**Background**

A rental firm hires out floating waste collectors to marinas and small ports. Each unit is moored where wind and current gather litter, and draws in the surface water all day to keep what floats on it. Units are carried to a new site every few weeks, set down hard on concrete, knocked against quays and boats, and run by staff who did not choose them. The firm wants 100 units a year at a middle price.

**Goals**

- Draw in at least 30 m³/h of surface water.
- Take litter up to 400 mm wide, including half-flooded bottles that draw 35 mm. Hold pieces from 5 mm up, and take up light oil films.
- Hold 15 kg of catch. One person on a pontoon empties it without tools, lifting no more than 25 kg.
- Two people carry the unit, which stands on the quay by itself.
- Staff can clear a jammed machine on the quay with one hand tool.
- Worn or torn outer parts can be changed singly.

**Constraints**

- Afloat: at most 1.2 m wide, 2.6 m long with all that trails, and 400 mm of draught.
- Mass afloat without catch: at most 40 kg.
- Moored by two 8 to 10 mm ropes to rings on the quay.
- Sea water, sun, continuous running, and waves to 0.3 m.
- Quay mains: 230 V, 50 Hz, single phase, 16 A outlet. Drive rated at 750 W. Everything electrical under water is sealed to IP68.
- 30 mA earth-leakage protection. After a jam or a power cut the unit stays off until it is reset by hand.
- Moving parts out of reach to ISO 13857, for persons of 14 and over.
- Nothing hard may stand out at the sides where neighbouring boats lie.

# The design

**Getting litter to come without pumping it**

The brief asks for 30 m³/h of surface water and litter 400 mm wide. A pump that passes the litter would need a 400 mm passage, and bags and line would wind round its rotor. So the litter must never meet the pump.

One alternative is a sunken bucket with a floating rim and the pump below. With a 400 mm mouth, 15 kg of wet litter at about 0.2 kg per litre fills 75 litres, a bag 600 mm deep. That breaks the 400 mm draught before the pump is added. I choose an open channel with a net trailing behind it. A pump under the channel takes clean water through a strainer and blows a flat jet into the net's mouth. The jet drags the surface layer after it.

The channel is 534 mm wide at the water line. The narrowest rigid place is the net's neck, 464 mm inside. The floor climbs from a lip 94 mm under water to a crest at 73 mm, then falls to a shelf at 106 mm. It falls because the mooring ropes will lift the stern, and a level floor behind the crest would then become the shallowest place.

**Floats that are also fenders**

Moulded, foam-filled floats would survive a puncture, but they need their own mould and still want padding. Two bought inflatable fenders, 220 mm across and 830 mm long, do both jobs and can be changed singly. Together they displace about 48 litres, and I expect them to float half under. They lie 390 mm either side of the centre, so the width is 1,003 mm over the straps.

A float pushed right under by a wave lifts with 24 litres × 10 N = 240 N. A hollow seat of 316 × 52 mm is there for this: at the fender's 0.15 bar it bears about 16,200 mm² × 0.015 MPa = 243 N. The seat leans 39°, so the load square to it is nearer 240 / cos 39° = 309 N, and nothing shows that the fender's skin carries the difference. At this length the seat must be 66 mm wide, but it would then strike the strap keepers and, at its front end, the wing. A new layout of seat and keepers has to be worked out. Two ribs under each wing carry the seat. Two 35 mm webbing straps hold each fender. A carrying handle joins each pair, and two people lift about 17.5 kg each. The straps thread through loops at its ends, since a handle sewn on would bring both straps off at once. The loops are 20 mm wide, which keeps them clear of the float.

**A shell that can be dropped**

Hull and deck together are about 1 m² of shell. In 2 mm stainless that is 16 kg against 7 kg in 7 mm HDPE, and the unit would come to about 44 kg, over the limit. Glass-fibre would be light enough, but it chips on concrete. HDPE gives, and it can be welded. At 100 a year thermoforming suits, with one simple tool for each shell and 3 degrees of draft on the channel walls. The two shells are welded along their wings into a closed section. Keepers, ribs, seats and corner posts are routed from HDPE sheet and welded on. A V notch in the deck leaves the crest open to eye and hand over about 435 mm.

**The pump in a shallow berth**

I use a bought 4 inch submersible motor in 316: 750 W, 2,850 rpm, with its own thrust bearing, seal and lead. Building and testing a sealed motor makes no sense at this volume. From its tail to the end of the propeller duct is 361 mm. Hung upright below the shelf it would reach more than 470 mm under water. Lying fore and aft, it leaves the draught at 320 mm to the skids' soles.

The propeller is 130 mm across with 60 mm of pitch, driven directly. Without slip it moves 0.06 m × 47.5 rev/s × 0.0118 m² = 0.034 m³/s, or 120 m³/h. I estimate 630 W at the shaft, which is 2.1 N·m against the motor's 2.5.

A plain round outlet would blow along the pump's axis, 212 mm under water, and pass mostly below the neck. A fan nozzle lifts the jet by 60 mm and spreads it to 318 × 30 mm. The water leaves at about 3.6 m/s and pushes back with 1,025 × 0.034 × 3.6 = 125 N. I take 200 N for a start.

Thrust runs from the propeller through a 316 hub to the shaft's end, the motor and a laser-cut spider. The spider's two lower arms bear on a yoke welded across the cradle, and two bolts hold them there. At the yoke's middle, 100 N × 74 mm over 85 mm³ gives 87 MPa. Beside the bolt holes I estimate 120, and 316 yields at 205. Two rubber-lined clamps carry the motor's weight. At the 6 N·m pull-out torque, with half the hub's spline teeth bearing, I estimate 7.5 MPa on their flanks.

Propeller and nozzle are printed in PA12, since 100 a year do not pay for moulds of such shapes. The duct is turned from acetal, with 2 mm of gap at the blade tips.

The cradle is folded from 3 mm 316 sheet. Its slotted sides, a slotted polypropylene guard and an end plate form the strainer. Its 8 mm slots add up to about 0.075 m², so water enters at 0.45 m/s and also cools the motor. Two screws free the guard, which slides forward out of rebates in the skids.

**A net that lifts straight out**

The neck is welded into a 10 mm polypropylene frame that drops into two plumb grooves, 13 mm wide. The grooves take the 150 N pull of a full net. Two spring pins only stop it from rising in waves. They have a rest position, so the far one can stay drawn, while one person draws the near one and then lifts by two rope handles, whose knots stand 28 mm behind the deck. A 2 m hauling line, spliced into the near handle, runs over the float to the pontoon, where its end is made fast with some slack. The mesh is 3 mm, and two absorbent socks ride inside on lanyards.

**Lead, earth and shore boxes**

The lead runs from the motor's plug to a clip on the duct, through a gland in the cradle, up the hull wall under two clips and over the float. A mesh grip tied to the fender's eye takes every pull from the shore, and a slack bight follows it. Breaker, galvanic isolator and starter stay ashore. The starter holds a motor breaker and a no-volt release. Two zinc anodes protect the steel, and a short lead bonds the pump to the cradle.

**Putting it together**

The body is welded first. The pump is built up on the bench from motor to nozzle, laid in the cradle, bolted to the yoke and clamped. The cradle then goes under the hull on four M8 bolts, with the nozzle through the hull's step. Fenders, guard, net, ropes and shore boxes follow. Service takes the same steps backwards, and most jobs stop at the guard or the straps.

**Check against the brief**

- Surface flow, 30 m³/h: to be tested. I estimate 35.
- Litter 400 mm wide: to be tested. The rigid opening is 464 mm, but the socks and their lanyards hang loose behind it and must give way.
- Bottles drawing 35 mm: to be tested. The crest is 73 mm deep at rest.
- Pieces from 5 mm: met at the surface, by the 3 mm mesh; missed lower down. Under the neck a 7 mm gap stays open between hull and net frame, wider at the frame's lower corners, and sinking pieces can leave there, or through the 7 to 14 mm left round the nozzle in the hull's step. Soft lips on the hull's rear edge, wider in the lower corners, and round the nozzle must close both to under 5 mm and still let the net lift freely. HDPE takes glue badly, so how the lips are held, and how soft they can be, has to be worked out. Oil uptake: to be tested.
- Catch of 15 kg, emptied by one person: met on mass, about 18 kg with the net and some 3 kg more with soaked socks, and no tools. Reach is to be tested, since the net's middle lies 0.5 m in from the fenders' sides. Lifting 21 kg that far out over water invites a fall: once the frame is out of its grooves, the hauling line brings the floating bag to the pontoon. The near mooring rope runs ashore from the fender's end, between line and bag, so the line's end must first be carried aft over it. The force that frees the frame must be measured with a full net, and the haul round the near fender's end be tried. The 2 m of line suit a pontoon up to 0.5 m high; with a ring 1 m up the unit lies farther off, and the line must be 2.3 to 3.2 m long before any slack. The far pin lies 0.8 m in, too far to lean: it stays drawn in use, and the near one must be tried alone in waves.
- Size: met, 1.0 m wide, 2.32 m long, 320 mm of draught at rest.
- Mass: met, 35 kg. Two handles, and it stands on two skids.
- Cleared with one tool: to be tested. One hexagon key opens the strainer with the unit tipped over, but fingers reach the propeller only through the 40 mm gap between spider and duct. If that fails, the duct must come off by the same key; its nuts now need a spanner, and the hull's step keeps the nozzle behind it from sliding clear.
- Outer parts changed singly: met for fenders, straps, handles, skids, guard and net; missed for the welded corner posts. These must be bolted on, but the wing slopes down past their tenons, so a cross bolt could not be drawn out, and another place for the bolts has to be worked out. The handles' loops must be tried under the carrying load.
- Ropes of 8 to 10 mm: met on size, 28 mm eyes. Only the straps' grip passes their pull from fender to hull: it must be worked out for 200 N and for waves, or the ropes tied to the hull.
- Mains and drive: met, 750 W and 5.8 A running. The 23 A start must be tried on real quay breakers.
- IP68, 30 mA protection and hand reset: met by the bought units.
- ISO 13857, 14 and over: met at the strainer, whose 8 mm slots ask 20 mm and have over 30. The nozzle's cells are 30 mm high and 121 mm from the nearest turning part, against 30 and 120: that leaves no room for print tolerance, so they must be made smaller and lie farther off. Those cells are not proved for small children, who do come to marinas. A manual alone won't keep them off a unit that runs all day. This stays open: the firm must be asked whether to make the cells finer for them.
- Waves, and continuous running in sea water: to be tested. Sun: not shown; UV-stabilised grades must be named for plastics, webbing and ropes.
- Set down hard on concrete: not shown. The blow at the cradle's four bolts must be worked out, then tried.
- Soft sides: met, only rope and webbing reach past the fenders.
- 100 a year: not shown. The processes suit it, but welding and printing hours must be worked out. Price: not costed, and must be before release.

The main weakness is trim. The ropes rise 1 in 2.6 to 1 in 4. At twice that slope I estimate only 35 mm of water over the shelf's end during a start, and less flow than asked. A ring 1 m up therefore needs ropes that reach 2.6 to 4 m out. The printed blades are the other: I estimate 10 MPa at their roots with a fouled strainer, against 12 MPa that PA12 bears for good. That margin is too thin for an estimate: the roots must be thickened. A punctured fender will also leave the unit listing heavily. Whether the other keeps it afloat has to be worked out, and foam added under the wings if not.

The model that follows does not yet have the lips, the bolted posts or the other changes named above. All hold up its release.

design.py (build123d, millimetres) builds the pieces and their assembly, and ends with product, the parts list, where each made piece names the folder of its shop programs. Its other words: bodies: what moves as one, the first standing still; joins: how the copies of a body hold; joints: a tree, each at 0 in the pose drawn; after: joints that move first; holds_by: the pair that keeps a setting, or hand, or load; stops: copies that meet at the end of a range; cables: drawn only; order: each copy with the way it comes from, and how far; show: about six seconds of the product at work; comes_out: pulls right out; yearly: how many are made in a year; spec: the ratings, loads, sizes and flows of such a product; drives: what moves each axis; tools: tool points with their payload. Part 1 of 3:

FILE: design.py
"""X runs aft. The body's pieces have z = 0 at the water line; the pump's have z along its shaft, from the motor's tail."""
import functools
import math

from build123d import *


# ---- Floats
WATER = 320  # water line and float axes above the skids' soles
FLOAT_R, FLOAT_Y, FLOAT_HALF, FLOAT_WALL = 110, 390, 245, 4
FLOAT_END = [(245, 109.5, 109.5), (268, 105, 104), (292, 96, 92), (316, 84, 74), (340, 71, 54), (362, 59, 39), (383, 48, 30), (400, 35, 23), (411, 19, 13), (415, 5, 3)]  # x, half width, half height
EYE_X, EYE_D, EYE_MOUTH, FLOAT_SEAM = 365, 28, 44, (2, 1)  # the seam between body and end: width, depth
STRAP_W, WEBBING = 35, 1.5
STRAPS = {"front": (-125, 322), "rear": (170, 340)}  # middle of each strap's slot in the wing
SLOT_L, SLOT_W = 40, 8
KEEPER_L, KEEPER_W, KEEPER_T, KEEPER_GAP, KEEPER_Z = 66, 20, 15, 4, 66
SEAT_L, SEAT_W, SEAT_T, SEAT_WEB, SEAT_X, SEAT_A = 316, 52, 10, 6.5, 39, 129  # the float's seat: its size, its middle along the float and round it
RIB_X, FRONT_RIB_X, RIB_T, RIB_Y, RIB_DROP = 112, -80, 15, 294, 30
BUCKLE_L, BUCKLE_W, BUCKLE_T, BUCKLE_DOWN = 36, 45, 11, 22
BUCKLE_BAR, BUCKLE_BARS = 6, (5, 14.5)  # the bars' diameter; from the middle to those that the strap wraps, and to those that pinch it
LAYER, WRAP_R = WEBBING + 0.1, (BUCKLE_BAR + WEBBING) / 2
STRAP_FOLD, STRAP_TAIL = 55, 50  # the sewn overlap, and what the free end has to spare below the wing
HANDLE_W, HANDLE_LOOP, HANDLE_Y, HANDLE_TILT, HANDLE_RISE, FOLD_R = 28, 20, 393, 26, 108, 2.5

# ---- Body
WALL = 7
LIP_X, REAR = -328, 240
DECK_Z, DECK_Y, CREASE_R, WING_A = 195, 285, 16, 32
CROWN_R, CROWN_A, HORN_R, HORN_A = 1800, 13, 300, 72  # the deck falls forward on two arcs
NOTCH, NOTCH_R, HORN, HORN_TIP = (-8, 0), 8, (-195, 280), (-275, 290)
WING_EDGE, WING_R = [(-275, 302), (-90, 354), (REAR, 364)], 700
SIDE_Y, DRAFT, RIM_R, BILGE_R = 267, 3, 13, 15
CREST_X, CREST_Z, SHELF_X, SHELF_Z, STEP_X, WELL_Z = -140, -71, -85, -106, 177, -200  # the floor falls behind the crest, so it stays deep when the ropes lift the stern
FLOOR = [(-420, -105, 0), (CREST_X, CREST_Z, -60), (SHELF_X, SHELF_Z, 40), (STEP_X, SHELF_Z, -14), (STEP_X + 5, WELL_Z, 20), (420, WELL_Z, 0)]  # ramp, crest, shelf, step and jet well: x, z, radius
JET_WINDOW, JET_WINDOW_Z = (340, 54), -156
LAND_T, LAND_X, LAND_W = 6, (-104, 110), 52  # the shelf is routed to this thickness where the cradle hangs
POST_Y, POST_T, POST_LEG, POST_SLOT = 316, 10, (157, 225), 78
POST_FOOT, POST_SHOULDER, POST_EAR = 150, 179, [(236, 179), (214, 240), (152, 232), (140, 179)]

# ---- Net
GUIDE_T, GUIDE_Y, GUIDE_X, GUIDE_H, GUIDE_R = 35, 241, (204, 272), (-163, 165), 10  # the guides are wedges, so that their faces and grooves stand plumb
GROOVE_W, GROOVE_DEEP, GROOVE_END, GROOVE_FLARE, GROOVE_MOUTH, GROOVE_PLAY = 13, 16, -140, 30, 32, 2
GUIDE_BOLTS, GUIDE_NUT_SEAT, GUIDE_NUT_FLOOR = [(224, -140), (224, -62), (224, 92)], 18, 8
FRAME_X, FRAME_T, FRAME_TOP, FRAME_FOOT, FRAME_LEAD = 252, 10, 186, (212, -205), (6, 20)
PIN_AT, PIN_TIP, PIN_NOTCH = (FRAME_X, 120), 15, 10
BECKET_Y, BECKET_TOP = (64, 172), (312, 182)  # the net's rope handles: their holes in the neck, and x and z of their bights
HAULING = [(345, -165, 182), (340, -370, 120), (340, -495, 130)]  # the hauling line's way over the near float
NECK_Y, NECK_TOP, NECK_LOW, NECK_R, NECK_T, NECK_END = 236, 140, -160, 60, 4, 325
LACE_D, LACE_X, LACE_Y, LACE_Z = 5, 310, (45, 130), (-80, -30, 20, 70)
SEAM_Z, MESH, MESH_X = 15, 1, 287  # knitted 3 mm mesh, drawn as a plain sheet
NET = [  # x, near seam, far seam, height above and depth below the seams, width of the rounded shoulder
    (NECK_END, -NECK_Y, NECK_Y, NECK_TOP - SEAM_Z, SEAM_Z - NECK_LOW, NECK_R),
    (345, -252, 255, 112, 176, 80), (375, -276, 292, 76, 179, 125), (415, -285, 326, 40, 182, 165), (476, -277, 336, 26, 184, 190),
    (590, -265, 319, 30, 170, 190), (670, -265, 314, 36, 153, 190), (765, -232, 314, 32, 131, 190), (850, -214, 315, 27, 113, 190),
    (940, -246, 305, 30, 98, 190), (1020, -250, 301, 36, 88, 190), (1150, -242, 315, 30, 73, 190), (1290, -230, 336, 24, 60, 190),
    (1430, -230, 345, 29, 48, 180), (1600, -203, 349, 24, 34, 150), (1700, -196, 360, 19, 25, 110), (1800, -192, 394, 13, 15, 60), (1900, -180, 414, 5, 5, 14)]
EDGING_W, EDGING_T, CLOSING_W = 24, 5, 12
CORD_D, CORD_X = 6, 294
BUOY_R, BUOY_AT, BUOY_TURN, BUOY_HOLE, KNOT_R = 100, (476, 35, 142), (0, 9, -22), 10, 11
ROPE_D, ROPE_HOLE, BRIDLE_X, BRIDLE_Y = 9, 10, 279, 40
MOORINGS = {-1: ((444, -523, 70), (900, -930, 305)), 1: ((414, 472, 90), (800, 1060, 265))}  # knot and far end of each rope
SOCK_D, SOCK_X, SOCK_Y, SOCK_Z, LANYARD_D, LANYARD_R = 70, (520, 920), 100, -20, 5, 16

# ---- Pump
PUMP_X, PUMP_Z = -300, -212
LEAD = 0.5  # lead-in chamfer
MOTOR_D, MOTOR_L, MOTOR_BELL, MOTOR_PILOT, MOTOR_PILOT_L = 95, 283, 45, 87.3, 4  # NEMA 4 inch submersible motor
STUD_R, STUD_L, STAY_A = 38.1, 20, (45, 135, 225, 315)  # NEMA 4 inch flange: four M8 studs on a 76.2 circle
SHAFT_L, SPLINE_TEETH, SPLINE_PITCH, SPLINE_ANGLE = 38.1, 14, 24, 30  # NEMA 4 inch shaft end: ANSI B92.1 involute spline, 24/48 pitch, flat root, side fit
SPLINE_D, SPLINE_ROOT, SPLINE_BORE, SPLINE_MAJOR, SPLINE_PLAY = 15.5, 13.3, 13.8, 16.25, 0.06  # the shaft's tips and roots, the hub's tips and roots, and the play between flanks
ROTOR_D, ROTOR_S, SLINGER_D, SLINGER_L = 44, (70, 190), 32, 12
LEAD_PLUG, LEAD_PLUG_R, LEAD_SLOT, LEAD_CLIP_R = (16, 4), 35, 24, 83.5  # the lead plugs into the flange's face between two studs; the spider's slot for it, and its clip on the duct
HEX_AF, HEX_S, HEX_END, SET_SCREW_S, SPIGOT_D, NUT_THREAD, STUB_END = 28.575, 297, 347, 309, 14, 10, 373  # the hub is made from 1 1/8 inch hexagon bar
HUB_D, HUB_END, HUB_PLAY, HUB_NIP, SKIRT_BORE, SKIRT_GAP, CHIP_ROOM = 44, 356, 0.2, 0.1, 36, 1.5, 2
RUNOUT_D, RUNOUT_W, RECESS_D = 17, 4, 10  # the groove that the hub's spline runs out into, and the recess in the middle of its thrust seat
PROP_D, PROP_PITCH, BLADES, BLADE_EDGE, BLADE_S, BLADE_ROOT_R = 130, 60, 3, 1.2, 341, 3
BLADE = [(13, 30, 9, 0), (26, 40, 7, 0), (39, 48, 5, 3), (52, 48, 4, 9), (65, 34, 3, 18)]  # radius, chord, thickness, sweep back
PLATE, SPIDER_R, SPIDER_ARM, SPIDER_GAP, CUTTER_D, STAY_R, STAY_D, STAY_L = 4.76, 50, 18, 0.8, 6, 84, 12, 40
THRUST_R, BOND_R = 65, 64  # the spider's bolts to the thrust yoke, and its earth stud
SLEEVE_D, SLEEVE_HOLE = 9, 9.2  # steel sleeves carry the duct screws' preload past the plastics
DUCT_BORE, DUCT_D, DUCT_L, DUCT_COLLAR, DUCT_COLLAR_L, DUCT_NOSE, BELL_R = 134, 152, 33, 184, 20, (136, 7), 8
JET = [(0, DUCT_BORE, -DUCT_BORE / 2, DUCT_BORE / 2), (19, 144, -55, 66), (45, 178, -23, 65), (71, 228, 8, 66), (99, 284, 32, 70), (127, 318, 45, 75)]  # the outlet's passage: length from the duct, width, floor and roof
GRILLE_WALL, GRILLE_FLANGE, GRILLE_EAR, GRILLE_PLAY = 2, 8, 18, 0.4
VANE_T, CELLS, VANE_STARTS, VANE_RAKE = 2, 10, (1, 3), 40  # long and short vanes leave the roof at these rows of JET, raked so that weed slides off
SPIDER_S = MOTOR_L + PLATE
DUCT_S = SPIDER_S + STAY_L

# ---- Cradle
SHEET, BEND_R = 3.04, 4
CRADLE_X, CRADLE_Y, FLANGE_W, FLANGE_X, CRADLE_BOLT_Y = (-245, 215), 120, 42, (-62, 105), 148
SKID_T, SKID_L, SKID_W, SKID_Y, SKID_PITCH, REBATE = 15, 480, 50, 137, 205, (22.5, 6.6)
CRADLE_TOP, CRADLE_LOW, CRADLE_MID = SHELF_Z - LAND_T, SKID_T - WATER, sum(CRADLE_X) / 2
CHEEK_Z = CRADLE_TOP - 9
CRADLE_WEB = [(CRADLE_X[0], CRADLE_LOW), (CRADLE_X[1], CRADLE_LOW), (CRADLE_X[1], CRADLE_LOW + 30), (FLANGE_X[1], PUMP_Z - 3), (FLANGE_X[1], CRADLE_TOP), (FLANGE_X[0], CRADLE_TOP),
              (FLANGE_X[0], CHEEK_Z), (CRADLE_X[0], CHEEK_Z)]
CRADLE_CHEEK = [(CRADLE_X[0], CHEEK_Z), (SHELF_X - 4, CHEEK_Z), (CREST_X - 7, CREST_Z - 15), (CRADLE_X[0], -98)]  # shuts the strainer up to the ramp and the crest
WEB_R, HANGER_X, PAD = 12, (-42, 85), 40
CLAMP_X, CLAMP_W, CLAMP_GAP, CLAMP_BEND_Y, CLAMP_BOLT_Y, CLAMP_END, SADDLE_END = (-205, -85), 30, 4, 58, 75, 86, CRADLE_Y + 6
LINER_T, LINER_SQUEEZE, LINER_WRAP = 3, 0.4, 354
LINER_D = MOTOR_D - LINER_SQUEEZE  # drawn into the motor and the clamp alike
YOKE_X, YOKE_Z, YOKE_R, YOKE_GAP, YOKE_HOLE = PUMP_X + MOTOR_L - PLATE, (PUMP_Z - 48, PUMP_Z - 22), 75, 5, 7
SCREEN_W, SCREEN_PITCH = 8, 12  # ISO 13857 asks 20 mm behind a slot of 8, and 40 where children come
SIDE_SLOT_L, SIDE_SLOT_X, SIDE_SLOT_Z, SIDE_SLOTS = 56, -220, (PUMP_Z + 41, PUMP_Z - 44), 19
GUARD_T, GUARD_X, GUARD_TOP, GUARD_Y, GUARD_EAR, GUARD_EAR_X, GUARD_GAP, GUARD_SCREW_AT = 6, -243, -107, CRADLE_Y - 2, 133, -222, 3, (85, -121)
GUARD_SLOT_L, GUARD_SLOT_Y, GUARD_SLOT_X, GUARD_ROWS, GUARD_SLOT_Z, GUARD_FRONT_ROWS = 50, (28, 84), -218, 21, PUMP_Z - 77, (2, 13)
TIE_X, TIE_Z, TIE_TAB = GUARD_X + GUARD_T, (-135, -98), 18
ANODE_AT, ANODE_D, ANODE_T = (80, PUMP_Z - 43), 70, 15
SHORE_Y, STARTER_X, ISOLATOR_X, PLUG_X = 260, 950, 1230, 1480
STARTER, ISOLATOR = (150, 90, 95), (120, 60, 45)

# ---- Standard parts
CLEAR = {6: 6.6, 8: 9}  # ISO 273 clearance holes
PITCH = {6: 1, 8: 1.25, 10: 1.5}
HEXAGON = {6: (10, 4, 5.2, 7), 8: (13, 5.3, 6.8, 9.2), 10: (16, 6.4, 8.4, 11.4)}  # across flats, bolt head, nut, lock nut
WASHER = {6: (6.4, 12, 1.6), 8: (8.4, 16, 1.6), 10: (10.5, 20, 2)}
UP, DOWN = (Align.CENTER, Align.CENTER, Align.MIN), (Align.CENTER, Align.CENTER, Align.MAX)
CABLE_D = 10.4  # it is pinched in its 10 mm clips
CHAFE_D, CHAFE_FOOT, CHAFE_END = 15.4, 13, 386  # the lead's sleeve, pinched in a 15 mm clip: its length below the clip, and y of its end on the float
CHAFE_BENDS = (9, 35), (375, 40)  # height over the clip and radius of its first bend, y and radius of its bend onto the float
GRIP_D, GRIP_L, GRIP_WIRE, GRIP_BAIL = 13, 130, 3, 70  # the cable grip's mesh, and its wire eye
GRIP_AT, GRIP_WAY = 185, (0.6, 0.1, -0.8)  # it hangs under water, this far from the near float's aft eye
LASHING_D, LASHING_RIM, LASHING_TIP = 6, (22, 14), (36, 2, 18)  # its lashing: height and radius of the bends over the eye's rims; centre and radius of the bend round the float's tip
SPRING_WASHER = (11.8, 1.6, 2.5)  # DIN 127 B M6: outside, thickness pressed flat, width of the section
LEAD_CLIP_D, SLEEVE_CLIP_D = 10, 15  # diameter of the cable or sleeve that a P-clip holds
P_CLIP_W = 15  # width of the steel band
P_CLIP_T = 1  # thickness of the band
P_CLIP_LINER = 1.8  # thickness of the rubber under the band
P_CLIP_BEND = 1.5  # inner radius of the upper leg's bend
P_CLIP_HOLE = 6.4  # screw hole
P_CLIP_HX = {10: 14.5, 15: 16}  # from the bundle's axis to the screw
P_CLIP_END = 7.5  # from the screw to the legs' end
P_CLIP_RUN = {10: 5.65, 15: 7.08}  # straight rubber on the lower leg
P_CLIP_ARC = {10: 284, 15: 292}  # how far the rubber goes round the loop
P_CLIP_WIDE = 17.4  # width over the rubber
P_CLIP_AXIS = {d: d / 2 + P_CLIP_LINER + P_CLIP_T for d in P_CLIP_HX}  # from the face that it lies on to the bundle's axis
LEAD_AT = (PUMP_X + DUCT_S - P_CLIP_AXIS[LEAD_CLIP_D], PUMP_Z)  # the gland in the near cradle side, in line with the clip on the duct; the earth stud in the far one
INDEX_PLUNGER_D = 12  # body's thread
INDEX_PLUNGER_PITCH = 1.5  # thread pitch, fine
INDEX_PLUNGER_PIN = 6  # pin diameter, hardened, -0.02 to -0.05
INDEX_PLUNGER_TRAVEL = 9  # the pin stands out by, and draws back by
INDEX_PLUNGER_THREAD = 22  # thread length under the hexagon
INDEX_PLUNGER_AF = 14  # hexagon across flats
INDEX_PLUNGER_HEX = 7  # hexagon height
INDEX_PLUNGER_KNOB = 25  # knob diameter
INDEX_PLUNGER_KNOBH = 24  # knob height
CABLE_GLAND_D = 20  # entry thread, major diameter
CABLE_GLAND_PITCH = 1.5  # pitch of the entry thread
CABLE_GLAND_HOLE = 20.2  # clearance hole in the panel
CABLE_GLAND_TL = 15  # length of the entry thread, from the hexagon
CABLE_GLAND_RING = 1  # sealing ring under the hexagon, squeezed
CABLE_GLAND_S = 25  # spanner size of body and dome nut
CABLE_GLAND_H = 27  # height above the panel, tightened
CABLE_GLAND_HEX = 6.5  # top of the body's hexagon above the panel
CABLE_GLAND_NECK = 21.2  # neck inside the dome nut
CABLE_GLAND_SEAL = 17.2  # outside of the seal
CABLE_GLAND_CMAX = 13  # thickest cable
CABLE_GLAND_NS = 26  # spanner size of the locknut
CABLE_GLAND_NT = 6  # thickness of the locknut


def tan(angle):
    return math.tan(math.radians(angle))


def cos(angle):
    return math.cos(math.radians(angle))


def sin(angle):
    return math.sin(math.radians(angle))


def polar(radius, *angles):
    return [(radius * cos(a), radius * sin(a)) for a in angles]


def both_sides(points):
    return [*points, *[(x, -y) for x, y in reversed(points) if y]]


def outline(points, radii=(), plane=Plane.XY):
    """A polygon; radii pairs a corner with its radius."""
    with BuildSketch() as sketch:
        with BuildLine():
            Polyline(*points, close=True)
        make_face()
        for corner, radius in radii:
            fillet(sketch.vertices().sort_by_distance(corner)[0], radius)
    return plane * sketch.sketch


def half_section(*profile):
    """The section of a turned piece, from (diameter, z)."""
    return outline([(d / 2, z) for d, z in profile], plane=Plane.XZ)


def runs(bends, shift=0.0):
    """The straights of a strip drawn taut round bends (x, y, radius): a positive radius turns left, 0 is an end. Each is start, end and heading, shifted to the right."""
    straights = []
    for (xa, ya, ra), (xb, yb, rb) in zip(bends, bends[1:]):
        heading = math.degrees(math.atan2(yb - ya, xb - xa) - math.asin((rb - ra) / math.hypot(xb - xa, yb - ya)))
        right = Vector(sin(heading), -cos(heading))
        straights.append((Vector(xa, ya) + right * (ra + shift), Vector(xb, yb) + right * (rb + shift), heading))
    return straights


def strip(bends, thickness, plane):
    """The edge-on section of a bent strip."""
    sides = [runs(bends, way * thickness / 2) for way in (1, -1)]
    with BuildSketch() as sketch:
        with BuildLine():
            for side in sides:
                for start, end, _ in side:
                    Line(start, end)
                for (_, end, heading), (start, _, _) in zip(side, side[1:]):
                    TangentArc(end, start, tangent=(cos(heading), sin(heading)))
            Line(sides[0][0][0], sides[1][0][0])
            Line(sides[0][-1][1], sides[1][-1][1])
        make_face()
    return plane * sketch.sketch


def taut_path(bends):
    """The middle line of a cord or cable drawn round bends."""
    straights = runs(bends)
    with BuildLine() as path:
        Line(*straights[0][:2])
        for (_, end, heading), (start, further, _) in zip(straights, straights[1:]):
            TangentArc(end, start, tangent=(cos(heading), sin(heading)))
            Line(start, further)
    return path.wire()


def strip_length(bends):
    straights = runs(bends)
    turns = [abs(r) * math.radians((b[2] - a[2]) * math.copysign(1, r) % 360) for a, b, (_, _, r) in zip(straights, straights[1:], bends[1:])]
    return sum(turns) + sum((end - start).length for start, end, _ in straights)


# ---------------------------------------------------------------- body
CROWN_AXIS = Axis((REAR, 0, DECK_Z - CROWN_R), (0, -1, 0))
HORN_AXIS = Axis(CROWN_AXIS.position + Vector(0, 0, CROWN_R - HORN_R).rotate(Axis.Y, -CROWN_A), (0, -1, 0))


def wing_z(y, drop=0.0, x=REAR):
    """Height of the surface that lies drop under the deck's top."""
    fall = max(drop, drop / cos(WING_A) + (abs(y) - DECK_Y) * tan(WING_A))
    centre, radius = CROWN_AXIS.position, CROWN_R - fall
    if x < REAR - radius * sin(CROWN_A):
        centre, radius = HORN_AXIS.position, HORN_R - fall
    return centre.Z + math.sqrt(max(radius**2 - (x - centre.X) ** 2, 0))


def along_crown(section, horn_section):
    with BuildPart() as swept:
        extrude(section, 160, dir=(1, 0, 0))
        revolve(section, CROWN_AXIS, CROWN_A)
        revolve(horn_section.rotate(CROWN_AXIS, CROWN_A), HORN_AXIS, HORN_A)
    return swept.part


def cross_section(half, corner, radius):
    points = [*half, (420, 450), (-420, 450), *[(-y, z) for y, z in reversed(half)]]
    return outline(points, [(corner, radius), ((-corner[0], corner[1]), radius)], Plane.YZ.offset(REAR)).face()


@functools.cache
def above_deck(drop):
    """All that lies above the deck's top, or above a surface drop under it."""
    crease = (DECK_Y - drop * tan(WING_A / 2), DECK_Z - drop)
    section = cross_section([crease, (420, wing_z(420, drop))], crease, CREASE_R - drop)
    return along_crown(section, section)


@functools.cache
def above_hull(drop):
    """All that lies above the hull's wet side, or above a surface drop under it."""
    side = SIDE_Y + drop / cos(DRAFT)
    ridge_z = (wing_z(420, WALL + drop) + (420 - side) * tan(WING_A)) / (1 + tan(DRAFT) * tan(WING_A))
    ridge = (side + ridge_z * tan(DRAFT), ridge_z)
    sections = [cross_section([(side + low * tan(DRAFT), low), ridge, (420, wing_z(420, WALL + drop))], ridge, RIM_R - drop) for low in (-300, DECK_Z - HORN_R + 20)]
    corners = []
    for k, (x, z, _) in enumerate(FLOOR):
        legs = [Vector(b[0] - a[0], b[1] - a[1]).normalized() for a, b in zip(FLOOR[max(k - 1, 0):], FLOOR[max(k, 1):k + 2])]
        way = (legs[0] + legs[-1]) * (drop / (1 + legs[0].dot(legs[-1])))
        corners.append((x + way.Y, z - way.X))
    floor = outline([*corners, (corners[-1][0], 400), (corners[0][0], 400)], [(c, abs(r + drop)) for c, (_, _, r) in zip(corners, FLOOR) if r], Plane.XZ)
    with BuildPart() as room:
        add(along_crown(*sections))
        split(bisect_by=Plane.YZ.offset(LIP_X - 10))
        extrude(floor, 500, both=True, mode=Mode.INTERSECT)
        bed = [f for f in room.faces() if abs(f.center().Y) < 1 and f.center().Z < 0]
        fillet([e for f in bed for e in f.edges() if abs(e.center().Y) > 200], BILGE_R + drop)
    return room.part


def plan(front, radii=()):
    """Deck or hull seen from above: its front edge, then the wings."""
    return outline(both_sides([*front, *WING_EDGE]), [*radii, *[(p, WING_R) for p in both_sides([WING_EDGE[1]])]])


def deck_plan():
    return plan([NOTCH, HORN, HORN_TIP], [(p, NOTCH_R) for p in both_sides([NOTCH, HORN])])


def hull_plan():
    return plan([(LIP_X, WING_EDGE[0][1])])


def wing_slots():
    with BuildSketch() as slots:
        with Locations(*both_sides(STRAPS.values())):
            SlotOverall(SLOT_L, SLOT_W)
        with Locations(*both_sides([(sum(POST_LEG) / 2, POST_Y)])):
            SlotOverall(POST_SLOT, POST_T + 0.4)
    return slots.sketch


def wall_plane(side):
    """The wet face of a side wall at the rear: z points into the channel."""
    return Plane((0, side * SIDE_Y, 0), x_dir=(1, 0, 0), z_dir=(0, -side * cos(DRAFT), sin(DRAFT)))


HANGERS = both_sides([(x, CRADLE_BOLT_Y) for x in HANGER_X])


def jet_window():
    with BuildSketch(Plane.YZ.offset(STEP_X)) as window, Locations((0, JET_WINDOW_Z)):
        SlotOverall(*JET_WINDOW)
    return window.sketch


def cradle_lands():
    with BuildSketch(Plane.XY.offset(CRADLE_TOP)) as lands, Locations(*both_sides([(sum(LAND_X) / 2, CRADLE_Y + FLANGE_W / 2)])):
        RectangleRounded(LAND_X[1] - LAND_X[0], LAND_W, 10)
    return lands.sketch


def make_hull():  # thermoformed on its wet side; hull and deck are drawn with an even wall, though the shelf comes out up to 13 thick
    with BuildPart() as hull:
        extrude(hull_plan(), 300, both=True)
        add(above_hull(WALL), mode=Mode.INTERSECT)
        add(above_hull(0), mode=Mode.SUBTRACT)
        extrude(wing_slots(), 300, mode=Mode.SUBTRACT)
        extrude(jet_window(), 20, both=True, mode=Mode.SUBTRACT)  # the outlet passes through the step
        extrude(cradle_lands(), WALL, dir=(0, 0, -1), mode=Mode.SUBTRACT)
        with Locations(*[(x, y, SHELF_Z) for x, y in HANGERS]):
            Cylinder(CLEAR[8] / 2, 4 * WALL, mode=Mode.SUBTRACT)
        for side in (-1, 1):
            with Locations(wall_plane(side)), Locations(*[(x, side * h) for x, h in GUIDE_BOLTS]):
                Cylinder(CLEAR[6] / 2, 4 * WALL, mode=Mode.SUBTRACT)
    return hull.part


def make_deck():
    with BuildPart() as deck:
        extrude(deck_plan(), 300, both=True)
        add(above_deck(WALL), mode=Mode.INTERSECT)
        add(above_deck(0), mode=Mode.SUBTRACT)
        extrude(wing_slots(), 300, mode=Mode.SUBTRACT)
    return deck.part


def post_outline():
    front, back = POST_LEG
    foot = [(front, POST_FOOT), (back, POST_FOOT)]
    roots = [(back, POST_SHOULDER), (front, POST_SHOULDER)]
    return outline([*foot, roots[0], *POST_EAR, roots[1]], [*[(p, 6) for p in foot], *[(p, 12) for p in POST_EAR[1:3]], *[(p, 1.6) for p in roots]])


def make_corner_post():  # an ear on the deck's corner; its tenon goes through the wing
    with BuildPart() as post:
        extrude(post_outline(), POST_T)
    return post.part


def keeper_outline():
    with BuildSketch() as keeper:
        RectangleRounded(KEEPER_L, KEEPER_W, 4)
    return keeper.sketch


def make_strap_keeper():  # a bridge on the wall: the strap runs behind it, and draws the float inboard
    with BuildPart() as keeper:
        extrude(keeper_outline(), KEEPER_T)
        with Locations((0, 0, KEEPER_T)):
            Box(SLOT_L, KEEPER_W, KEEPER_GAP, align=DOWN, mode=Mode.SUBTRACT)
    return keeper.part


def wall_y(x, z):
    """The outer face of the far side wall, which follows the crown."""
    centre = CROWN_AXIS.position
    return SIDE_Y + WALL / cos(DRAFT) + (centre.Z + math.hypot(x - centre.X, z - centre.Z)) * tan(DRAFT)


def keeper_place(x, side):
    at, aft, up = [Vector(x + u, side * wall_y(x + u, KEEPER_Z + v), KEEPER_Z + v) for u, v in ((0, 0), (1, 0), (0, 1))]
    return Location(Plane(at, x_dir=aft - at, z_dir=(aft - at).cross(up - at) * side)) * Pos(0, 0, -KEEPER_T)


SEAT = Location(Plane((FLOAT_Y, 0, 0), x_dir=(0, 0, 1), z_dir=(-cos(SEAT_A), -sin(SEAT_A), 0))) * Pos(0, 0, -FLOAT_R - SEAT_WEB)


def rib_outline(x):
    toe, tip = sorted((p.X, p.Y) for p in [(SEAT * Pos(0, way * SEAT_W / 2, 0)).position for way in (1, -1)])
    head = wing_z(0, RIB_DROP, x)
    return outline([toe, *[(wall_y(x, z), z) for z in (toe[1], head)], *[(y, wing_z(y, 2 * WALL, x)) for y in (RIB_Y, tip[0])], tip])


def make_rib(x):  # a knee under the wing, which carries the float's seat
    with BuildPart() as rib:
        extrude(rib_outline(x), RIB_T)
    return rib.part


def make_float_rib():
    return make_rib(RIB_X)


def make_front_float_rib():
    return make_rib(FRONT_RIB_X)


def seat_outline():
    with BuildSketch() as seat:
        RectangleRounded(SEAT_L, SEAT_W, 15)
    return seat.sketch


def make_float_seat():  # its hollow face bears 240 N at the float's 0.15 bar; its edges are scraped round
    with BuildPart() as seat:
        extrude(seat_outline(), SEAT_T)
        with Locations((0, 0, SEAT_WEB + FLOAT_R)):
            Cylinder(FLOAT_R, 2 * SEAT_L, rotation=(0, 90, 0), mode=Mode.SUBTRACT)
    return seat.part


# ---------------------------------------------------------------- floats
def make_fender():
    with BuildPart() as fender:
        for x, wide, high in FLOAT_END:
            with BuildSketch(Plane.YZ.offset(x)):
                Ellipse(wide, high)
        loft()
        with Locations((EYE_X, 0, 0)):
            add(revolve(half_section((0, -60), (EYE_MOUTH + 14, -60), (EYE_MOUTH, -40), (EYE_D, -16), (EYE_D, 16), (EYE_MOUTH, 40), (EYE_MOUTH + 14, 60), (0, 60)), Axis.Z, mode=Mode.PRIVATE), mode=Mode.SUBTRACT)
        mirror(about=Plane.YZ)
        Cylinder(FLOAT_R, 2 * FLOAT_HALF, rotation=(0, 90, 0))
        with BuildSketch(), Locations(*[(way * FLOAT_HALF, FLOAT_R) for way in (1, -1)]):
            Rectangle(FLOAT_SEAM[0], 2 * FLOAT_SEAM[1])
        revolve(axis=Axis.X, mode=Mode.SUBTRACT)
        air = [(-315, 0), (-315, 60), (-FLOAT_HALF + 5, FLOAT_R - FLOAT_WALL), (FLOAT_HALF - 5, FLOAT_R - FLOAT_WALL), (315, 60), (315, 0)]
        revolve(outline(air), Axis.X, mode=Mode.SUBTRACT)
        with Locations(Plane.YZ.offset(FLOAT_END[-1][0])):
            Cylinder(2.5, 24, mode=Mode.SUBTRACT)  # needle valve
    return fender.part


def strap_loop(which):
    """The bends round the float and over the slot's outer edge."""
    x, y = STRAPS[which]
    edge = y + SLOT_W / 2
    return (FLOAT_Y, 0, FLOAT_R + WEBBING / 2), (edge + 2, wing_z(edge, 0, x + STRAP_W / 2) - 1.8, 3.5)


def buckle_place(which):
    _, end, heading = runs(strap_loop(which))[0]
    way = Vector(cos(heading), sin(heading))
    return end - way * BUCKLE_DOWN, way


def strap_bends(which):
    """From the free end, which is tucked down the slot: back through the buckle and round its bar, down the slot, behind the keeper, round the float, round the other bar, and along the sewn fold."""
    round_float, over_edge = strap_loop(which)
    at, way = buckle_place(which)
    x, y = STRAPS[which]
    edge, top = y - SLOT_W / 2, KEEPER_Z + KEEPER_W / 2
    under_edge = (edge - 1.6, wing_z(edge, 2 * WALL, x - STRAP_W / 2) + 1.6, -3.5 - LAYER)
    behind_keeper = (wall_y(x, top) + KEEPER_GAP + 1.6, top - 1.6, 3.5)
    start, end, _ = runs([under_edge, behind_keeper], LAYER)[0]
    free_end = start + (end - start).normalized() * STRAP_TAIL

    def at_buckle(along, out, radius):
        spot = at + way * along + Vector(way.Y, -way.X) * out
        return spot.X, spot.Y, radius

    wrapped, pinching = BUCKLE_BARS
    tail = [(free_end.X, free_end.Y, 0), *[(y, z, -r - LAYER) for y, z, r in (under_edge, over_edge)], at_buckle(pinching, WRAP_R + LAYER, WRAP_R), at_buckle(wrapped, WRAP_R, -WRAP_R)]
    fold = [at_buckle(-wrapped, WRAP_R, -WRAP_R), at_buckle(-pinching, WRAP_R + LAYER, WRAP_R), at_buckle(-pinching - STRAP_FOLD, LAYER, 0)]
    return [*tail, over_edge, under_edge, behind_keeper, round_float, *fold]


def make_strap(which):
    with BuildPart() as strap:
        extrude(strip(strap_bends(which), WEBBING, Plane.YZ), STRAP_W / 2, both=True)
    return strap.part


def make_front_strap():
    return make_strap("front")


def make_rear_strap():
    return make_strap("rear")


def make_buckle():  # the loaded strap runs at z = 0, and pinches its own end under the outer bar
    with BuildPart() as buckle:
        with GridLocations((BUCKLE_W + STRAP_W + 1) / 2, 0, 2, 1), Locations((0, 0, -WEBBING)):
            Box((BUCKLE_W - STRAP_W - 1) / 2, BUCKLE_L, BUCKLE_T, align=UP)
        fillet(buckle.edges().filter_by(Axis.X), 3)
        with BuildSketch(Plane.YZ), Locations(*[(way * along, WRAP_R + k * LAYER) for way in (-1, 1) for k, along in enumerate(BUCKLE_BARS)]):
            Circle(BUCKLE_BAR / 2)
        extrude(amount=STRAP_W / 2 + 1, both=True)
    return buckle.part


def strap_height(which, u, shift):
    """Height of that strap's middle line, shifted outward, at u outboard of a handle's middle: square to the handle, from y = HANDLE_Y at the floats' top."""
    start, end, _ = runs(strap_loop(which), shift)[0]
    a, b = [(p - Vector(HANDLE_Y, FLOAT_R)).rotate(Axis.Z, HANDLE_TILT) for p in (start, end)]
    return a.Y + (b.Y - a.Y) * (u - a.X) / (b.X - a.X)


def handle_seat(which):
    """Height at which a handle's end lies on that strap's fold."""
    return max(strap_height(which, u, LAYER + WEBBING / 2) for u in (-HANDLE_W / 2, HANDLE_W / 2)) + WEBBING / 2


def handle_bends(raised):
    (front, _), (rear, _) = STRAPS.values()
    low, high = handle_seat("front"), handle_seat("rear")

    def through(*middle):
        return [(front - STRAP_W / 2 - LAYER, low, 0), (front + 25, low + 25, 25), *middle, (rear - 20, high + 12, 12), (rear + STRAP_W / 2 + LAYER, high, 0)]

    def folded(fold):
        return through((rear - 50, high - 2, FOLD_R), (rear - 50 - fold, high + 2, -FOLD_R), (rear - 55, high - 26, -35))

    bowed, fold = through((30, low + HANDLE_RISE - 70, -70)), 30
    for _ in range(3):
        fold += (strip_length(bowed) - strip_length(folded(fold))) / 2
    return bowed if raised else folded(fold)


def make_handle(raised):  # a strap threads the loop at each end; the far handle is the raised one
    out = 1 if raised else -1
    with BuildPart() as handle:
        for which, (x, _) in STRAPS.items():
            seat = handle_seat(which)
            for half, wall, top, mode in ((HANDLE_LOOP / 2, LAYER, seat, Mode.ADD), (HANDLE_W / 2, LAYER - WEBBING, seat + WEBBING, Mode.SUBTRACT)):
                under = [(out * u, strap_height(which, u, -WEBBING / 2 - wall)) for u in (-half, half)]
                extrude(outline([*under, (out * half, top), (-out * half, top)], plane=Plane.YZ.offset(x)), STRAP_W / 2 + wall, both=True, mode=mode)
        extrude(strip(handle_bends(raised), WEBBING, Plane.XZ), HANDLE_W / 2, both=True)
    return handle.part


def make_near_handle():
    return make_handle(False)


def make_far_handle():
    return make_handle(True)


def make_rope_knot():
    with BuildPart() as knot:
        for k in (-1, 0, 1):
            with Locations((0, 0, k * 0.8 * ROPE_D)):
                Torus(ROPE_D + 0.5 - abs(k) * 0.4, ROPE_D / 2)
    return knot.part


# ---------------------------------------------------------------- net
def guide_outline():
    (x0, x1), (h0, h1) = GUIDE_X, GUIDE_H
    corners = [(x0, h0), (x1, h0), (x1, h1), (x0, h1)]
    return outline(corners, [(c, GUIDE_R) for c in corners])


def guide_groove():
    """Seen square to the guide's plumb face."""
    top = GUIDE_H[1]
    with BuildSketch() as groove:
        with Locations((FRAME_X, 0)):
            Polygon(*[(way * w / 2, h) for way in (1, -1) for w, h in [(GROOVE_W, GROOVE_END + 1), (GROOVE_W, top - GROOVE_FLARE), (GROOVE_MOUTH, top), (GROOVE_MOUTH, top + 12)][::way]], align=None)
        with Locations((FRAME_X, GROOVE_END + GROOVE_W / 2)):
            SlotOverall(2 * GROOVE_W, GROOVE_W)  # a flat seat for the frame
    return groove.sketch


def make_far_net_guide():  # its back lies on the leaning wall
    face = Plane.XY.rotated((DRAFT, 0, 0)).offset(SIDE_Y - GUIDE_Y)
    with BuildPart() as guide:
        extrude(guide_outline(), GUIDE_T)
        split(bisect_by=face, keep=Keep.BOTTOM)
        extrude(face * guide_groove(), GROOVE_DEEP, dir=-face.z_dir, mode=Mode.SUBTRACT)
        with Locations(*GUIDE_BOLTS):
            Hole(CLEAR[6] / 2)
        with Locations(*[(*at, GUIDE_NUT_FLOOR) for at in GUIDE_BOLTS]):
            Cylinder(GUIDE_NUT_SEAT / 2, GUIDE_T, align=UP, mode=Mode.SUBTRACT)
        with Locations(PIN_AT):
            Hole(INDEX_PLUNGER_D / 2)  # M12 x 1.5
    return guide.part


def make_near_net_guide():
    with BuildPart() as guide:
        add(make_far_net_guide())
        mirror(about=Plane.XZ, mode=Mode.REPLACE)
    return guide.part


def neck_section(grow):
    with BuildSketch() as section:
        with Locations((0, (NECK_TOP + NECK_LOW) / 2)):
            RectangleRounded(2 * (NECK_Y + grow), NECK_TOP - NECK_LOW + 2 * grow, NECK_R + grow)
    return section.sketch


NECK_START = FRAME_X - FRAME_T / 2
FRAME_Y = GUIDE_Y + GROOVE_DEEP - GROOVE_PLAY
PIN_Z = round(wall_plane(1).from_local_coords((*PIN_AT, PIN_TIP + INDEX_PLUNGER_TRAVEL)).Z)


def frame_outline():
    """Its edges are parallel, and run 14 deep in the grooves; the tapered foot and shoulders lead them in."""
    half = [(FRAME_Y, FRAME_TOP), (FRAME_Y, GROOVE_END + FRAME_LEAD[1]), (FRAME_Y - FRAME_LEAD[0], GROOVE_END), (GUIDE_Y - 2 * GROOVE_PLAY, GROOVE_END), FRAME_FOOT]
    with BuildSketch() as frame:
        add(outline([*half, *[(-y, z) for y, z in reversed(half)]], [((way * y, z), 15) for way in (1, -1) for y, z in (half[0], half[-1])]))
        add(neck_section(0.2), mode=Mode.SUBTRACT)
        with Locations((FRAME_Y, PIN_Z), (-FRAME_Y, PIN_Z)):
            RectangleRounded(2 * PIN_NOTCH, PIN_NOTCH, 2, mode=Mode.SUBTRACT)  # for the retaining pins
    return frame.sketch


def make_collar_frame():
    with BuildPart() as frame:
        extrude(frame_outline(), FRAME_T)
    return frame.part


def neck_holes():
    """The holes for the net's lacing and handles, the buoy's bridle and the absorbents' lanyards: place on the outside, angle of its normal from +y, diameter."""
    far = [*[((LACE_X, y, z), a, LACE_D) for y in LACE_Y for z, a in ((NECK_TOP, 90), (NECK_LOW, -90))], *[((LACE_X, NECK_Y, z), 0, LACE_D) for z in LACE_Z],
           *[((BRIDLE_X, y, NECK_TOP), 90, ROPE_HOLE) for y in (BRIDLE_Y, *BECKET_Y)], *[((BRIDLE_X, NECK_Y, SOCK_Z + way * LANYARD_R), 0, LANYARD_D + 1) for way in (1, -1)]]
    return [*far, *[((x, -y, z), 180 - a, d) for (x, y, z), a, d in far]]


def make_collar_neck():
    with BuildPart() as neck:
        with BuildSketch(Plane.YZ.offset(NECK_START)):
            add(neck_section(0))
            add(neck_section(-NECK_T), mode=Mode.SUBTRACT)
        extrude(amount=NECK_END - NECK_START)
        for at, angle, d in neck_holes():
            with Locations(Plane(at, z_dir=(0, cos(angle), sin(angle)))):
                Cylinder(d / 2, 4 * NECK_T, mode=Mode.SUBTRACT)
    return neck.part


def net_row(x):
    """NET at x, on curves that leave the neck square and never overshoot."""
    rates = [[(v - u) / (b[0] - a[0]) for u, v in zip(a, b)] for a, b in zip(NET, NET[1:])]
    slopes = [[1, 0, 0, 0, 0, 0], *([2 * p * q / (p + q) if p * q > 0 else 0 for p, q in zip(a, b)] for a, b in zip(rates, rates[1:])), rates[-1]]
    k = max(i for i, row in enumerate(NET[:-1]) if i == 0 or row[0] <= x)
    step = NET[k + 1][0] - NET[k][0]
    t = max(x - NET[k][0], 0) / step
    return [(1 + 2 * t) * (1 - t) ** 2 * a + t * (1 - t) ** 2 * step * p + t * t * (3 - 2 * t) * b + t * t * (t - 1) * step * q for a, b, p, q in zip(NET[k], NET[k + 1], slopes[k], slopes[k + 1])]


NET_SPANS = [[a[0] + (b[0] - a[0]) * k / 3 for k in range(4)] for a, b in zip(NET, NET[1:])]


def net_arch(x, way, grow=0.0, skirt=0.0):
    """The edges across a panel at x, from the near seam to the far one. way: 1 the upper panel, -1 the lower."""
    row, ahead = net_row(x), net_row(x + 1)
    column = 3 if way > 0 else 4
    near, far, high = [row[k] + sign * grow * math.hypot(1, 0.75 * (ahead[k] - row[k])) for k, sign in ((1, -1), (2, 1), (column, 1))]
    wide, side = row[5], max(row[column] - row[5], 2)
    spots = [(near, -skirt), (near, side), (near, high), (row[1] + wide, high), (row[2] - wide, high), (far, high), (far, side), (far, -skirt)]
    p = [Vector(x, y, SEAM_Z + way * z) for y, z in spots]
    quarter = [1, math.sqrt(0.5), 1]
    return [Edge.make_line(p[0], p[1]), Edge.make_bezier(*p[1:4], weights=quarter), Edge.make_line(p[3], p[4]), Edge.make_bezier(*p[4:7], weights=quarter), Edge.make_line(p[6], p[7])]


def net_section(x, way):
    inner, outer = net_arch(x, way), net_arch(x, way, MESH)
    return Face(Wire([*outer, Edge.make_line(outer[-1] @ 1, inner[-1] @ 1), *inner[::-1], Edge.make_line(inner[0] @ 0, outer[0] @ 0)]))


def make_net_panel(way):
    with BuildPart() as panel:
        extrude(net_section(NECK_END, way), NECK_END - MESH_X, dir=(-1, 0, 0))  # the hem on the neck
        for span in NET_SPANS:
            loft([net_section(x, way) for x in span])
    return panel.part


def make_upper_net_panel():
    return make_net_panel(1)


def make_lower_net_panel():
    return make_net_panel(-1)


def make_edging(side):
    with BuildPart() as edging:
        for span in NET_SPANS[1:]:
            for x in span:
                seam = net_arch(x, 1, MESH)[0 if side < 0 else -1].center().Y
                wide = EDGING_W * min(0.5 + (x - NET[1][0]) / 880, 1)  # it is pulled thin toward the mouth
                with BuildSketch(Plane.YZ.offset(x)):
                    with BuildLine():
                        rim = Bezier((seam, SEAM_Z + EDGING_T / 2), *[(seam + side * wide * 4 / 3, SEAM_Z + way * EDGING_T / 2) for way in (1, -1)], (seam, SEAM_Z - EDGING_T / 2))
                        Line(rim @ 1, rim @ 0)
                    make_face()
            loft()
    return edging.part


def make_near_edging():
    return make_edging(-1)


def make_far_edging():
    return make_edging(1)


def make_mouth_cord():
    loop = (Plane.YZ.offset(CORD_X) * neck_section(MESH + CORD_D / 2)).wire()
    with BuildPart() as cord:
        with BuildSketch(Plane(loop @ 0, z_dir=loop % 0)):
            Circle(CORD_D / 2)
        sweep(path=loop)
    return cord.part


def make_closing_cord():
    x, near, far = NET[-1][:3]
    with BuildPart() as cord:
        with BuildSketch(Plane.XZ.offset(-near)), Locations((x + 2, SEAM_Z)):
            SlotOverall(CLOSING_W, 4, rotation=90)
        extrude(amount=near - far)
    return cord.part


def make_buoy():
    with BuildPart() as buoy:
        Sphere(BUOY_R)
        with Locations(Plane(origin=(0, 0, 0), z_dir=(-0.66, -0.55, 0.5))), Locations((0, 0, BUOY_R - 12)):
            Cone(5, 24, 14, align=UP, mode=Mode.SUBTRACT)  # the valve's dimple
        Cylinder(BUOY_HOLE / 2, 2 * BUOY_R, rotation=(0, 90, 0), mode=Mode.SUBTRACT)
        with BuildSketch():
            Circle(BUOY_R - 15)
            with Locations((0, BUOY_HOLE / 2 + 4)):
                Rectangle(2 * BUOY_R, BUOY_R, align=(Align.CENTER, Align.MIN), mode=Mode.INTERSECT)
        revolve(axis=Axis.X, mode=Mode.SUBTRACT)
    return buoy.part


BUOY = Pos(BUOY_AT) * Rot(0, 0, BUOY_TURN[2]) * Rot(0, BUOY_TURN[1], 0)


def make_buoy_cord():  # a bridle from the neck, knotted on each side of the buoy
    buoy, under, knot_x, bight = Plane(BUOY), NECK_TOP - NECK_T, BUOY_R + KNOT_R - 1, 12
    with BuildPart() as cord:
        for way in (-1, 1):
            foot, mouth = Vector(BRIDLE_X, way * BRIDLE_Y, NECK_TOP + 2), buoy.from_local_coords((-knot_x - 3, way * 5, 0))
            with BuildLine() as leg:
                Line((foot.X, foot.Y, under - ROPE_D / 2), foot)
                Bezier(foot, foot + Vector(0, 0, 50), mouth - buoy.x_dir * 50, mouth)
            with BuildSketch(Plane(leg.wire() @ 0, z_dir=(0, 0, 1))):
                Circle(ROPE_D / 2)
            sweep(path=leg.wire())
            with Locations((foot.X, foot.Y, under)):
                Cylinder(ROPE_D + 1, 1.5 * ROPE_D, align=DOWN)
        with Locations(buoy):
            Cylinder(ROPE_D / 2, 2 * knot_x, rotation=(0, 90, 0))
            with Locations((-knot_x, 0, 0), (knot_x, 0, 0)):
                Sphere(KNOT_R)
            with Locations((knot_x + bight + 3, 0, 0)):
                Torus(bight, ROPE_D / 2)
    return cord.part


def make_net_handle():  # a rope becket, knotted on each side of the neck's top: the hand stays behind the frame, which shields it from the deck's edge
    half, seated = (BECKET_Y[1] - BECKET_Y[0]) / 2, math.sqrt(KNOT_R**2 - (ROPE_HOLE / 2) ** 2)
    knots = [[Vector(BRIDLE_X, way * half, z) for z in (NECK_TOP - NECK_T - seated, NECK_TOP + seated)] for way in (-1, 1)]
    bight = Vector(BECKET_TOP[0], 0, BECKET_TOP[1])
    with BuildPart() as handle:
        with BuildLine() as rope:
            for under, over in knots:
                Line(under, over)
                Bezier(over, over + Vector(0, 0, 25), bight + Vector(0, over.Y, 0), bight)
        with BuildSketch(Plane(rope.wire() @ 0, z_dir=(0, 0, 1))):
            Circle(ROPE_D / 2)
        sweep(path=rope.wire())
        with Locations(*knots[0], *knots[1]):
            Sphere(KNOT_R)  # stopper knots
    return handle.part


def make_near_net_handle():  # with the hauling line spliced in; this is drawn as far as the float's side, from where it goes on to the pontoon
    middle = -sum(BECKET_Y) / 2
    with BuildPart() as handle:
        add(Pos(0, middle, 0) * make_net_handle())
        with BuildLine() as rope:
            Bezier(Vector(BECKET_TOP[0], middle, BECKET_TOP[1]), *[Vector(at) for at in HAULING])
        with BuildSketch(Plane(rope.wire() @ 0, z_dir=rope.wire() % 0)):
            Circle(ROPE_D / 2 - 0.3)
        sweep(path=rope.wire())
    return handle.part


SOCK_TUFT, SOCK_HITCH = 2 * LANYARD_R - LANYARD_D, SOCK_X[0] - 10


def make_absorbent():
    front, back = SOCK_X
    corners = [(front, SOCK_D / 2), (back, SOCK_D / 2)]
    with BuildPart() as sock:
        revolve(outline([(front - 30, 0), (front - 30, SOCK_TUFT / 2), (front, SOCK_TUFT / 2), *corners, (back, 0)], [(corners[0], 15), (corners[1], 28)]), Axis.X)
    return sock.part


def make_lanyard():  # hitched round the absorbent's end and looped through the neck
    half = [(SOCK_HITCH, SOCK_Y, LANYARD_R + 1), (SOCK_HITCH - 60, SOCK_Y, LANYARD_R + 1), (BRIDLE_X, NECK_Y - 30, LANYARD_R), (BRIDLE_X, NECK_Y + LANYARD_D / 2 - 0.2, LANYARD_R)]
    with BuildLine() as line:
        FilletPolyline(*half, *[(x, y, -z) for x, y, z in reversed(half)], radius=0.6 * LANYARD_D)
    with BuildPart() as lanyard:
        with BuildSketch(Plane(half[0], z_dir=(1, 0, 0))):
            Circle(LANYARD_D / 2 - 0.2)
        sweep(path=line.wire())
        with Locations(Plane((SOCK_HITCH, SOCK_Y, 0), z_dir=(1, 0, 0))):
            Torus(LANYARD_R, LANYARD_D / 2)
    return lanyard.part


# ---------------------------------------------------------------- pump
# The profiles of the turned pieces, as (diameter, z).
SHAFT_END, SPIGOT_END, SKIRT_S = MOTOR_L + SHAFT_L, HUB_END - HUB_NIP, MOTOR_L + SKIRT_GAP
HEX_D, SOCKET_END = HEX_AF / cos(30), SHAFT_END + CHIP_ROOM

STUB = [(NUT_THREAD - 2, STUB_END), (NUT_THREAD, STUB_END - 1), (NUT_THREAD, SPIGOT_END), (SPIGOT_D - 2 * LEAD, SPIGOT_END), (SPIGOT_D, SPIGOT_END - LEAD), (SPIGOT_D, HEX_END), (HEX_AF, HEX_END), (HEX_D + 1, HEX_END - 1.5)]
HUB_IN = [(SPLINE_BORE + 3.6, HEX_S), (SPLINE_BORE, HEX_S + 1.8), (SPLINE_BORE, SHAFT_END)]
SPLINE_END = SHAFT_END - RUNOUT_W
SPLINE_RELIEF = (RUNOUT_D, SPLINE_END, RUNOUT_W)  # floor diameter, first z, width
DUCT_END, DUCT_COLLAR_END = DUCT_S + DUCT_L, DUCT_S + DUCT_COLLAR_L
DUCT_FRONT = [(DUCT_COLLAR - 2.4, DUCT_S), (DUCT_COLLAR - 0.4, DUCT_S + 1)]
DUCT_OUT = [(DUCT_NOSE[0], DUCT_END), (DUCT_D, DUCT_END - DUCT_NOSE[1]), (DUCT_D, DUCT_COLLAR_END), (DUCT_COLLAR - 1.4, DUCT_COLLAR_END), (DUCT_COLLAR - 0.4, DUCT_COLLAR_END - LEAD)]
GRILLE_S = DUCT_COLLAR_END + GUARD_T
SLEEVE_L = DUCT_COLLAR_L + GUARD_T + GRILLE_FLANGE
STAYS, STUDS, THRUST_BOLTS = polar(STAY_R, *STAY_A), polar(STUD_R, *STAY_A), polar(THRUST_R, *STAY_A[2:])
LEAD_CLIP_SCREW = (-LEAD_CLIP_R, P_CLIP_HX[LEAD_CLIP_D])
THREAD_RELIEF = (NUT_THREAD - 2.3, SPIGOT_END, 2.65)  # DIN 76: floor diameter, first z, width


def groove_section(groove, to):
    floor, z, width = groove
    return half_section((floor, z), (to, z), (to, z + width), (floor, z + width))


def radial(radius, angle, s):
    return Location(Plane((*polar(radius, angle)[0], s), x_dir=(0, 0, 1), z_dir=(cos(angle), sin(angle), 0)))


def spline_flanks(root, tip, play=0.0):
    """Points on the involute flanks of the NEMA 4 inch spline, counter-clockwise from diameter root to tip and back, with a tooth on +y. At the pitch circle a tooth is 1.66 thick, plus the play."""
    pitch_d = 25.4 * SPLINE_TEETH / SPLINE_PITCH

    def involute(d):
        pressure = math.acos(pitch_d * cos(SPLINE_ANGLE) / d)
        return math.tan(pressure) - pressure

    half = math.pi / 2 / SPLINE_TEETH + play / pitch_d + involute(pitch_d)
    steps = [root + (tip - root) * k / 6 for k in range(7)]
    return [[polar(d / 2, 90 + 360 * k / SPLINE_TEETH - way * math.degrees(half - involute(d)))[0] for d in steps[::way]] for k in range(SPLINE_TEETH) for way in (1, -1)]


def spline_section(flanks, s):
    with BuildSketch() as section:
        with BuildLine():
            for flank, following in zip(flanks, [*flanks[1:], flanks[0]]):
                Spline(*flank)
                RadiusArc(flank[-1], following[0], -math.hypot(*flank[-1]))
        make_face()
    return Plane.XY.offset(s) * section.sketch


HUB_FLANKS = spline_flanks(SPLINE_ROOT, SPLINE_MAJOR, SPLINE_PLAY)


def rotor_profile(gap=0.0):
    """The rotor and its shaft, inside the bought motor."""
    (first, last), shaft, rotor = ROTOR_S, SPLINE_D + 2 * gap, ROTOR_D + 2 * gap
    return [(0, MOTOR_BELL / 2 - gap), (shaft, MOTOR_BELL / 2 - gap), (shaft, first - gap), (rotor, first - gap), (rotor, last + gap), (shaft, last + gap)]


def make_motor_case():
    flange = MOTOR_L - MOTOR_PILOT_L
    with BuildPart() as case:
        revolve(half_section((0, 0), (MOTOR_D - 12, 0), (MOTOR_D, 6), (MOTOR_D, flange - 1), (MOTOR_D - 2, flange), (MOTOR_PILOT, flange), (MOTOR_PILOT, MOTOR_L - LEAD), (MOTOR_PILOT - 2 * LEAD, MOTOR_L),
                             (SPLINE_D + 0.1, MOTOR_L), *rotor_profile(0.05)[::-1]), Axis.Z)
        for s in (MOTOR_BELL / 2, MOTOR_L - MOTOR_BELL):  # the seams of the end bells
            revolve(groove_section((MOTOR_D - 1, s, 1), MOTOR_D + 1), Axis.Z, mode=Mode.SUBTRACT)
        with Locations(*[(*at, MOTOR_L) for at in polar(STUD_R, *STAY_A)]):
            Cylinder(4, STUD_L, align=UP)
        with Locations((-LEAD_PLUG_R, 0, MOTOR_L)):
            Cylinder(LEAD_PLUG[0] / 2, LEAD_PLUG[1], align=UP)  # the lead's sealed plug
    return case.part


def make_motor_shaft():
    with BuildPart() as shaft:
        revolve(half_section(*rotor_profile(), (SPLINE_D, MOTOR_L + 0.1), (SLINGER_D, MOTOR_L + 0.1), (SLINGER_D, MOTOR_L + SLINGER_L - 4),
                             (SPLINE_D + 4, MOTOR_L + SLINGER_L), (0, MOTOR_L + SLINGER_L)), Axis.Z)  # with its sand slinger
        extrude(spline_section(spline_flanks(SPLINE_ROOT, SPLINE_D), MOTOR_L + SLINGER_L), SHAFT_L - SLINGER_L, dir=(0, 0, 1))
    return shaft.part


def make_propeller_hub():  # the thrust seats its socket's floor on the shaft's end, and its hexagon drives the propeller
    with BuildPart() as hub:
        revolve(half_section((0, SOCKET_END), (RECESS_D, SOCKET_END), (RECESS_D, SHAFT_END), *HUB_IN[::-1], (HEX_D + 1, HEX_S), *STUB[::-1], (0, STUB_END)), Axis.Z)
        with BuildSketch(Plane.XY.offset(HEX_S)):
            RegularPolygon(HEX_AF / 2, 6, major_radius=False)
        extrude(amount=STUB_END - HEX_S, mode=Mode.INTERSECT)
        revolve(groove_section(THREAD_RELIEF, SPIGOT_D), Axis.Z, mode=Mode.SUBTRACT)
        revolve(groove_section(SPLINE_RELIEF, RECESS_D), Axis.Z, mode=Mode.SUBTRACT)
        extrude(spline_section(HUB_FLANKS, HEX_S), SPLINE_END - HEX_S, dir=(0, 0, 1), mode=Mode.SUBTRACT)
        with Locations(radial(0, 90, SET_SCREW_S)):
            Cylinder(3, HEX_AF, align=UP, mode=Mode.SUBTRACT)  # M6
    return hub.part


def blade_section(chord, thick):
    """A flat face that pushes, an arched back, and round edges."""
    end, face = (chord - BLADE_EDGE) / 2, (thick - BLADE_EDGE) / 2
    with BuildSketch() as section:
        with BuildLine():
            Line((-end, face), (end, face))
            ThreePointArc((end, face), (0, -face), (-end, face))
        make_face()
        offset(amount=BLADE_EDGE / 2)
    return section.sketch


def make_propeller():  # left-handed, swept back to shed weed; its skirt runs in the spider's bore, and keeps line off the motor's seal
    with BuildPart() as blade:
        for radius, chord, thick, sweep_back in BLADE:
            pitch = math.degrees(math.atan(PROP_PITCH / (2 * math.pi * radius)))
            with BuildSketch(Plane.YZ.offset(radius)), Locations((-sweep_back * cos(pitch), BLADE_S + sweep_back * sin(pitch))):
                add(blade_section(chord, thick), rotation=-pitch)
        loft()
        with Locations((0, 0, BLADE_S)):
            Cylinder(PROP_D / 2, HUB_D, mode=Mode.INTERSECT)
    with BuildPart() as propeller:
        revolve(half_section((0, SKIRT_S), (HUB_D - 2 * LEAD, SKIRT_S), (HUB_D, SKIRT_S + LEAD), (HUB_D, HUB_END - 1), (HUB_D - 10, HUB_END), (0, HUB_END)), Axis.Z)
        with PolarLocations(0, BLADES, start_angle=30):
            add(blade.part)
        fillet([e for e in propeller.edges().filter_by(GeomType.BSPLINE) if math.hypot((e @ 0.5).X, (e @ 0.5).Y) < HUB_D / 2 + LEAD], BLADE_ROOT_R)  # the blades' roots
        revolve(half_section((0, SKIRT_S), (SKIRT_BORE, SKIRT_S), (SKIRT_BORE, HEX_S), (SPIGOT_D + HUB_PLAY, HEX_S + 6), (SPIGOT_D + HUB_PLAY, HUB_END), (0, HUB_END)), Axis.Z, mode=Mode.SUBTRACT)
        with BuildSketch(Plane.XY.offset(HEX_S)):
            RegularPolygon((HEX_AF + HUB_PLAY) / 2, 6, major_radius=False)
        extrude(amount=HEX_END - HEX_S, mode=Mode.SUBTRACT)
    return propeller.part


def spider_outline():
    bore = HUB_D / 2 + SPIDER_GAP
    with BuildSketch() as spider:
        Circle(SPIDER_R)
        for angle in STAY_A[:2]:
            SlotCenterToCenter(2 * STAY_R, SPIDER_ARM, rotation=angle)
        SlotCenterPoint((BOND_R / 2, 0), (BOND_R, 0), SPIDER_ARM)  # the earth stud's ear
        fillet([v for v in spider.vertices() if math.hypot(v.X, v.Y) < SPIDER_R + 1], 5)
        Circle(bore, mode=Mode.SUBTRACT)
        with PolarLocations(bore, 4):
            Circle(CUTTER_D / 2, mode=Mode.SUBTRACT)  # their corners shear line that winds on the skirt
        Rectangle(STAY_R, LEAD_SLOT, align=(Align.MAX, Align.CENTER), mode=Mode.SUBTRACT)  # open from bore to rim, so it goes on with the lead fitted
        fillet([v for v in spider.vertices() if abs(abs(v.Y) - LEAD_SLOT / 2) < 0.01 and v.X < -bore], 3)
        for spots, d in ((STUDS, WASHER[8][0]), ([*STAYS, *THRUST_BOLTS, (BOND_R, 0)], CLEAR[6])):
            with Locations(*spots):
                Circle(d / 2, mode=Mode.SUBTRACT)
    return spider.sketch


def make_duct_spider():
    with BuildPart() as spider:
        extrude(spider_outline(), PLATE)
    return spider.part
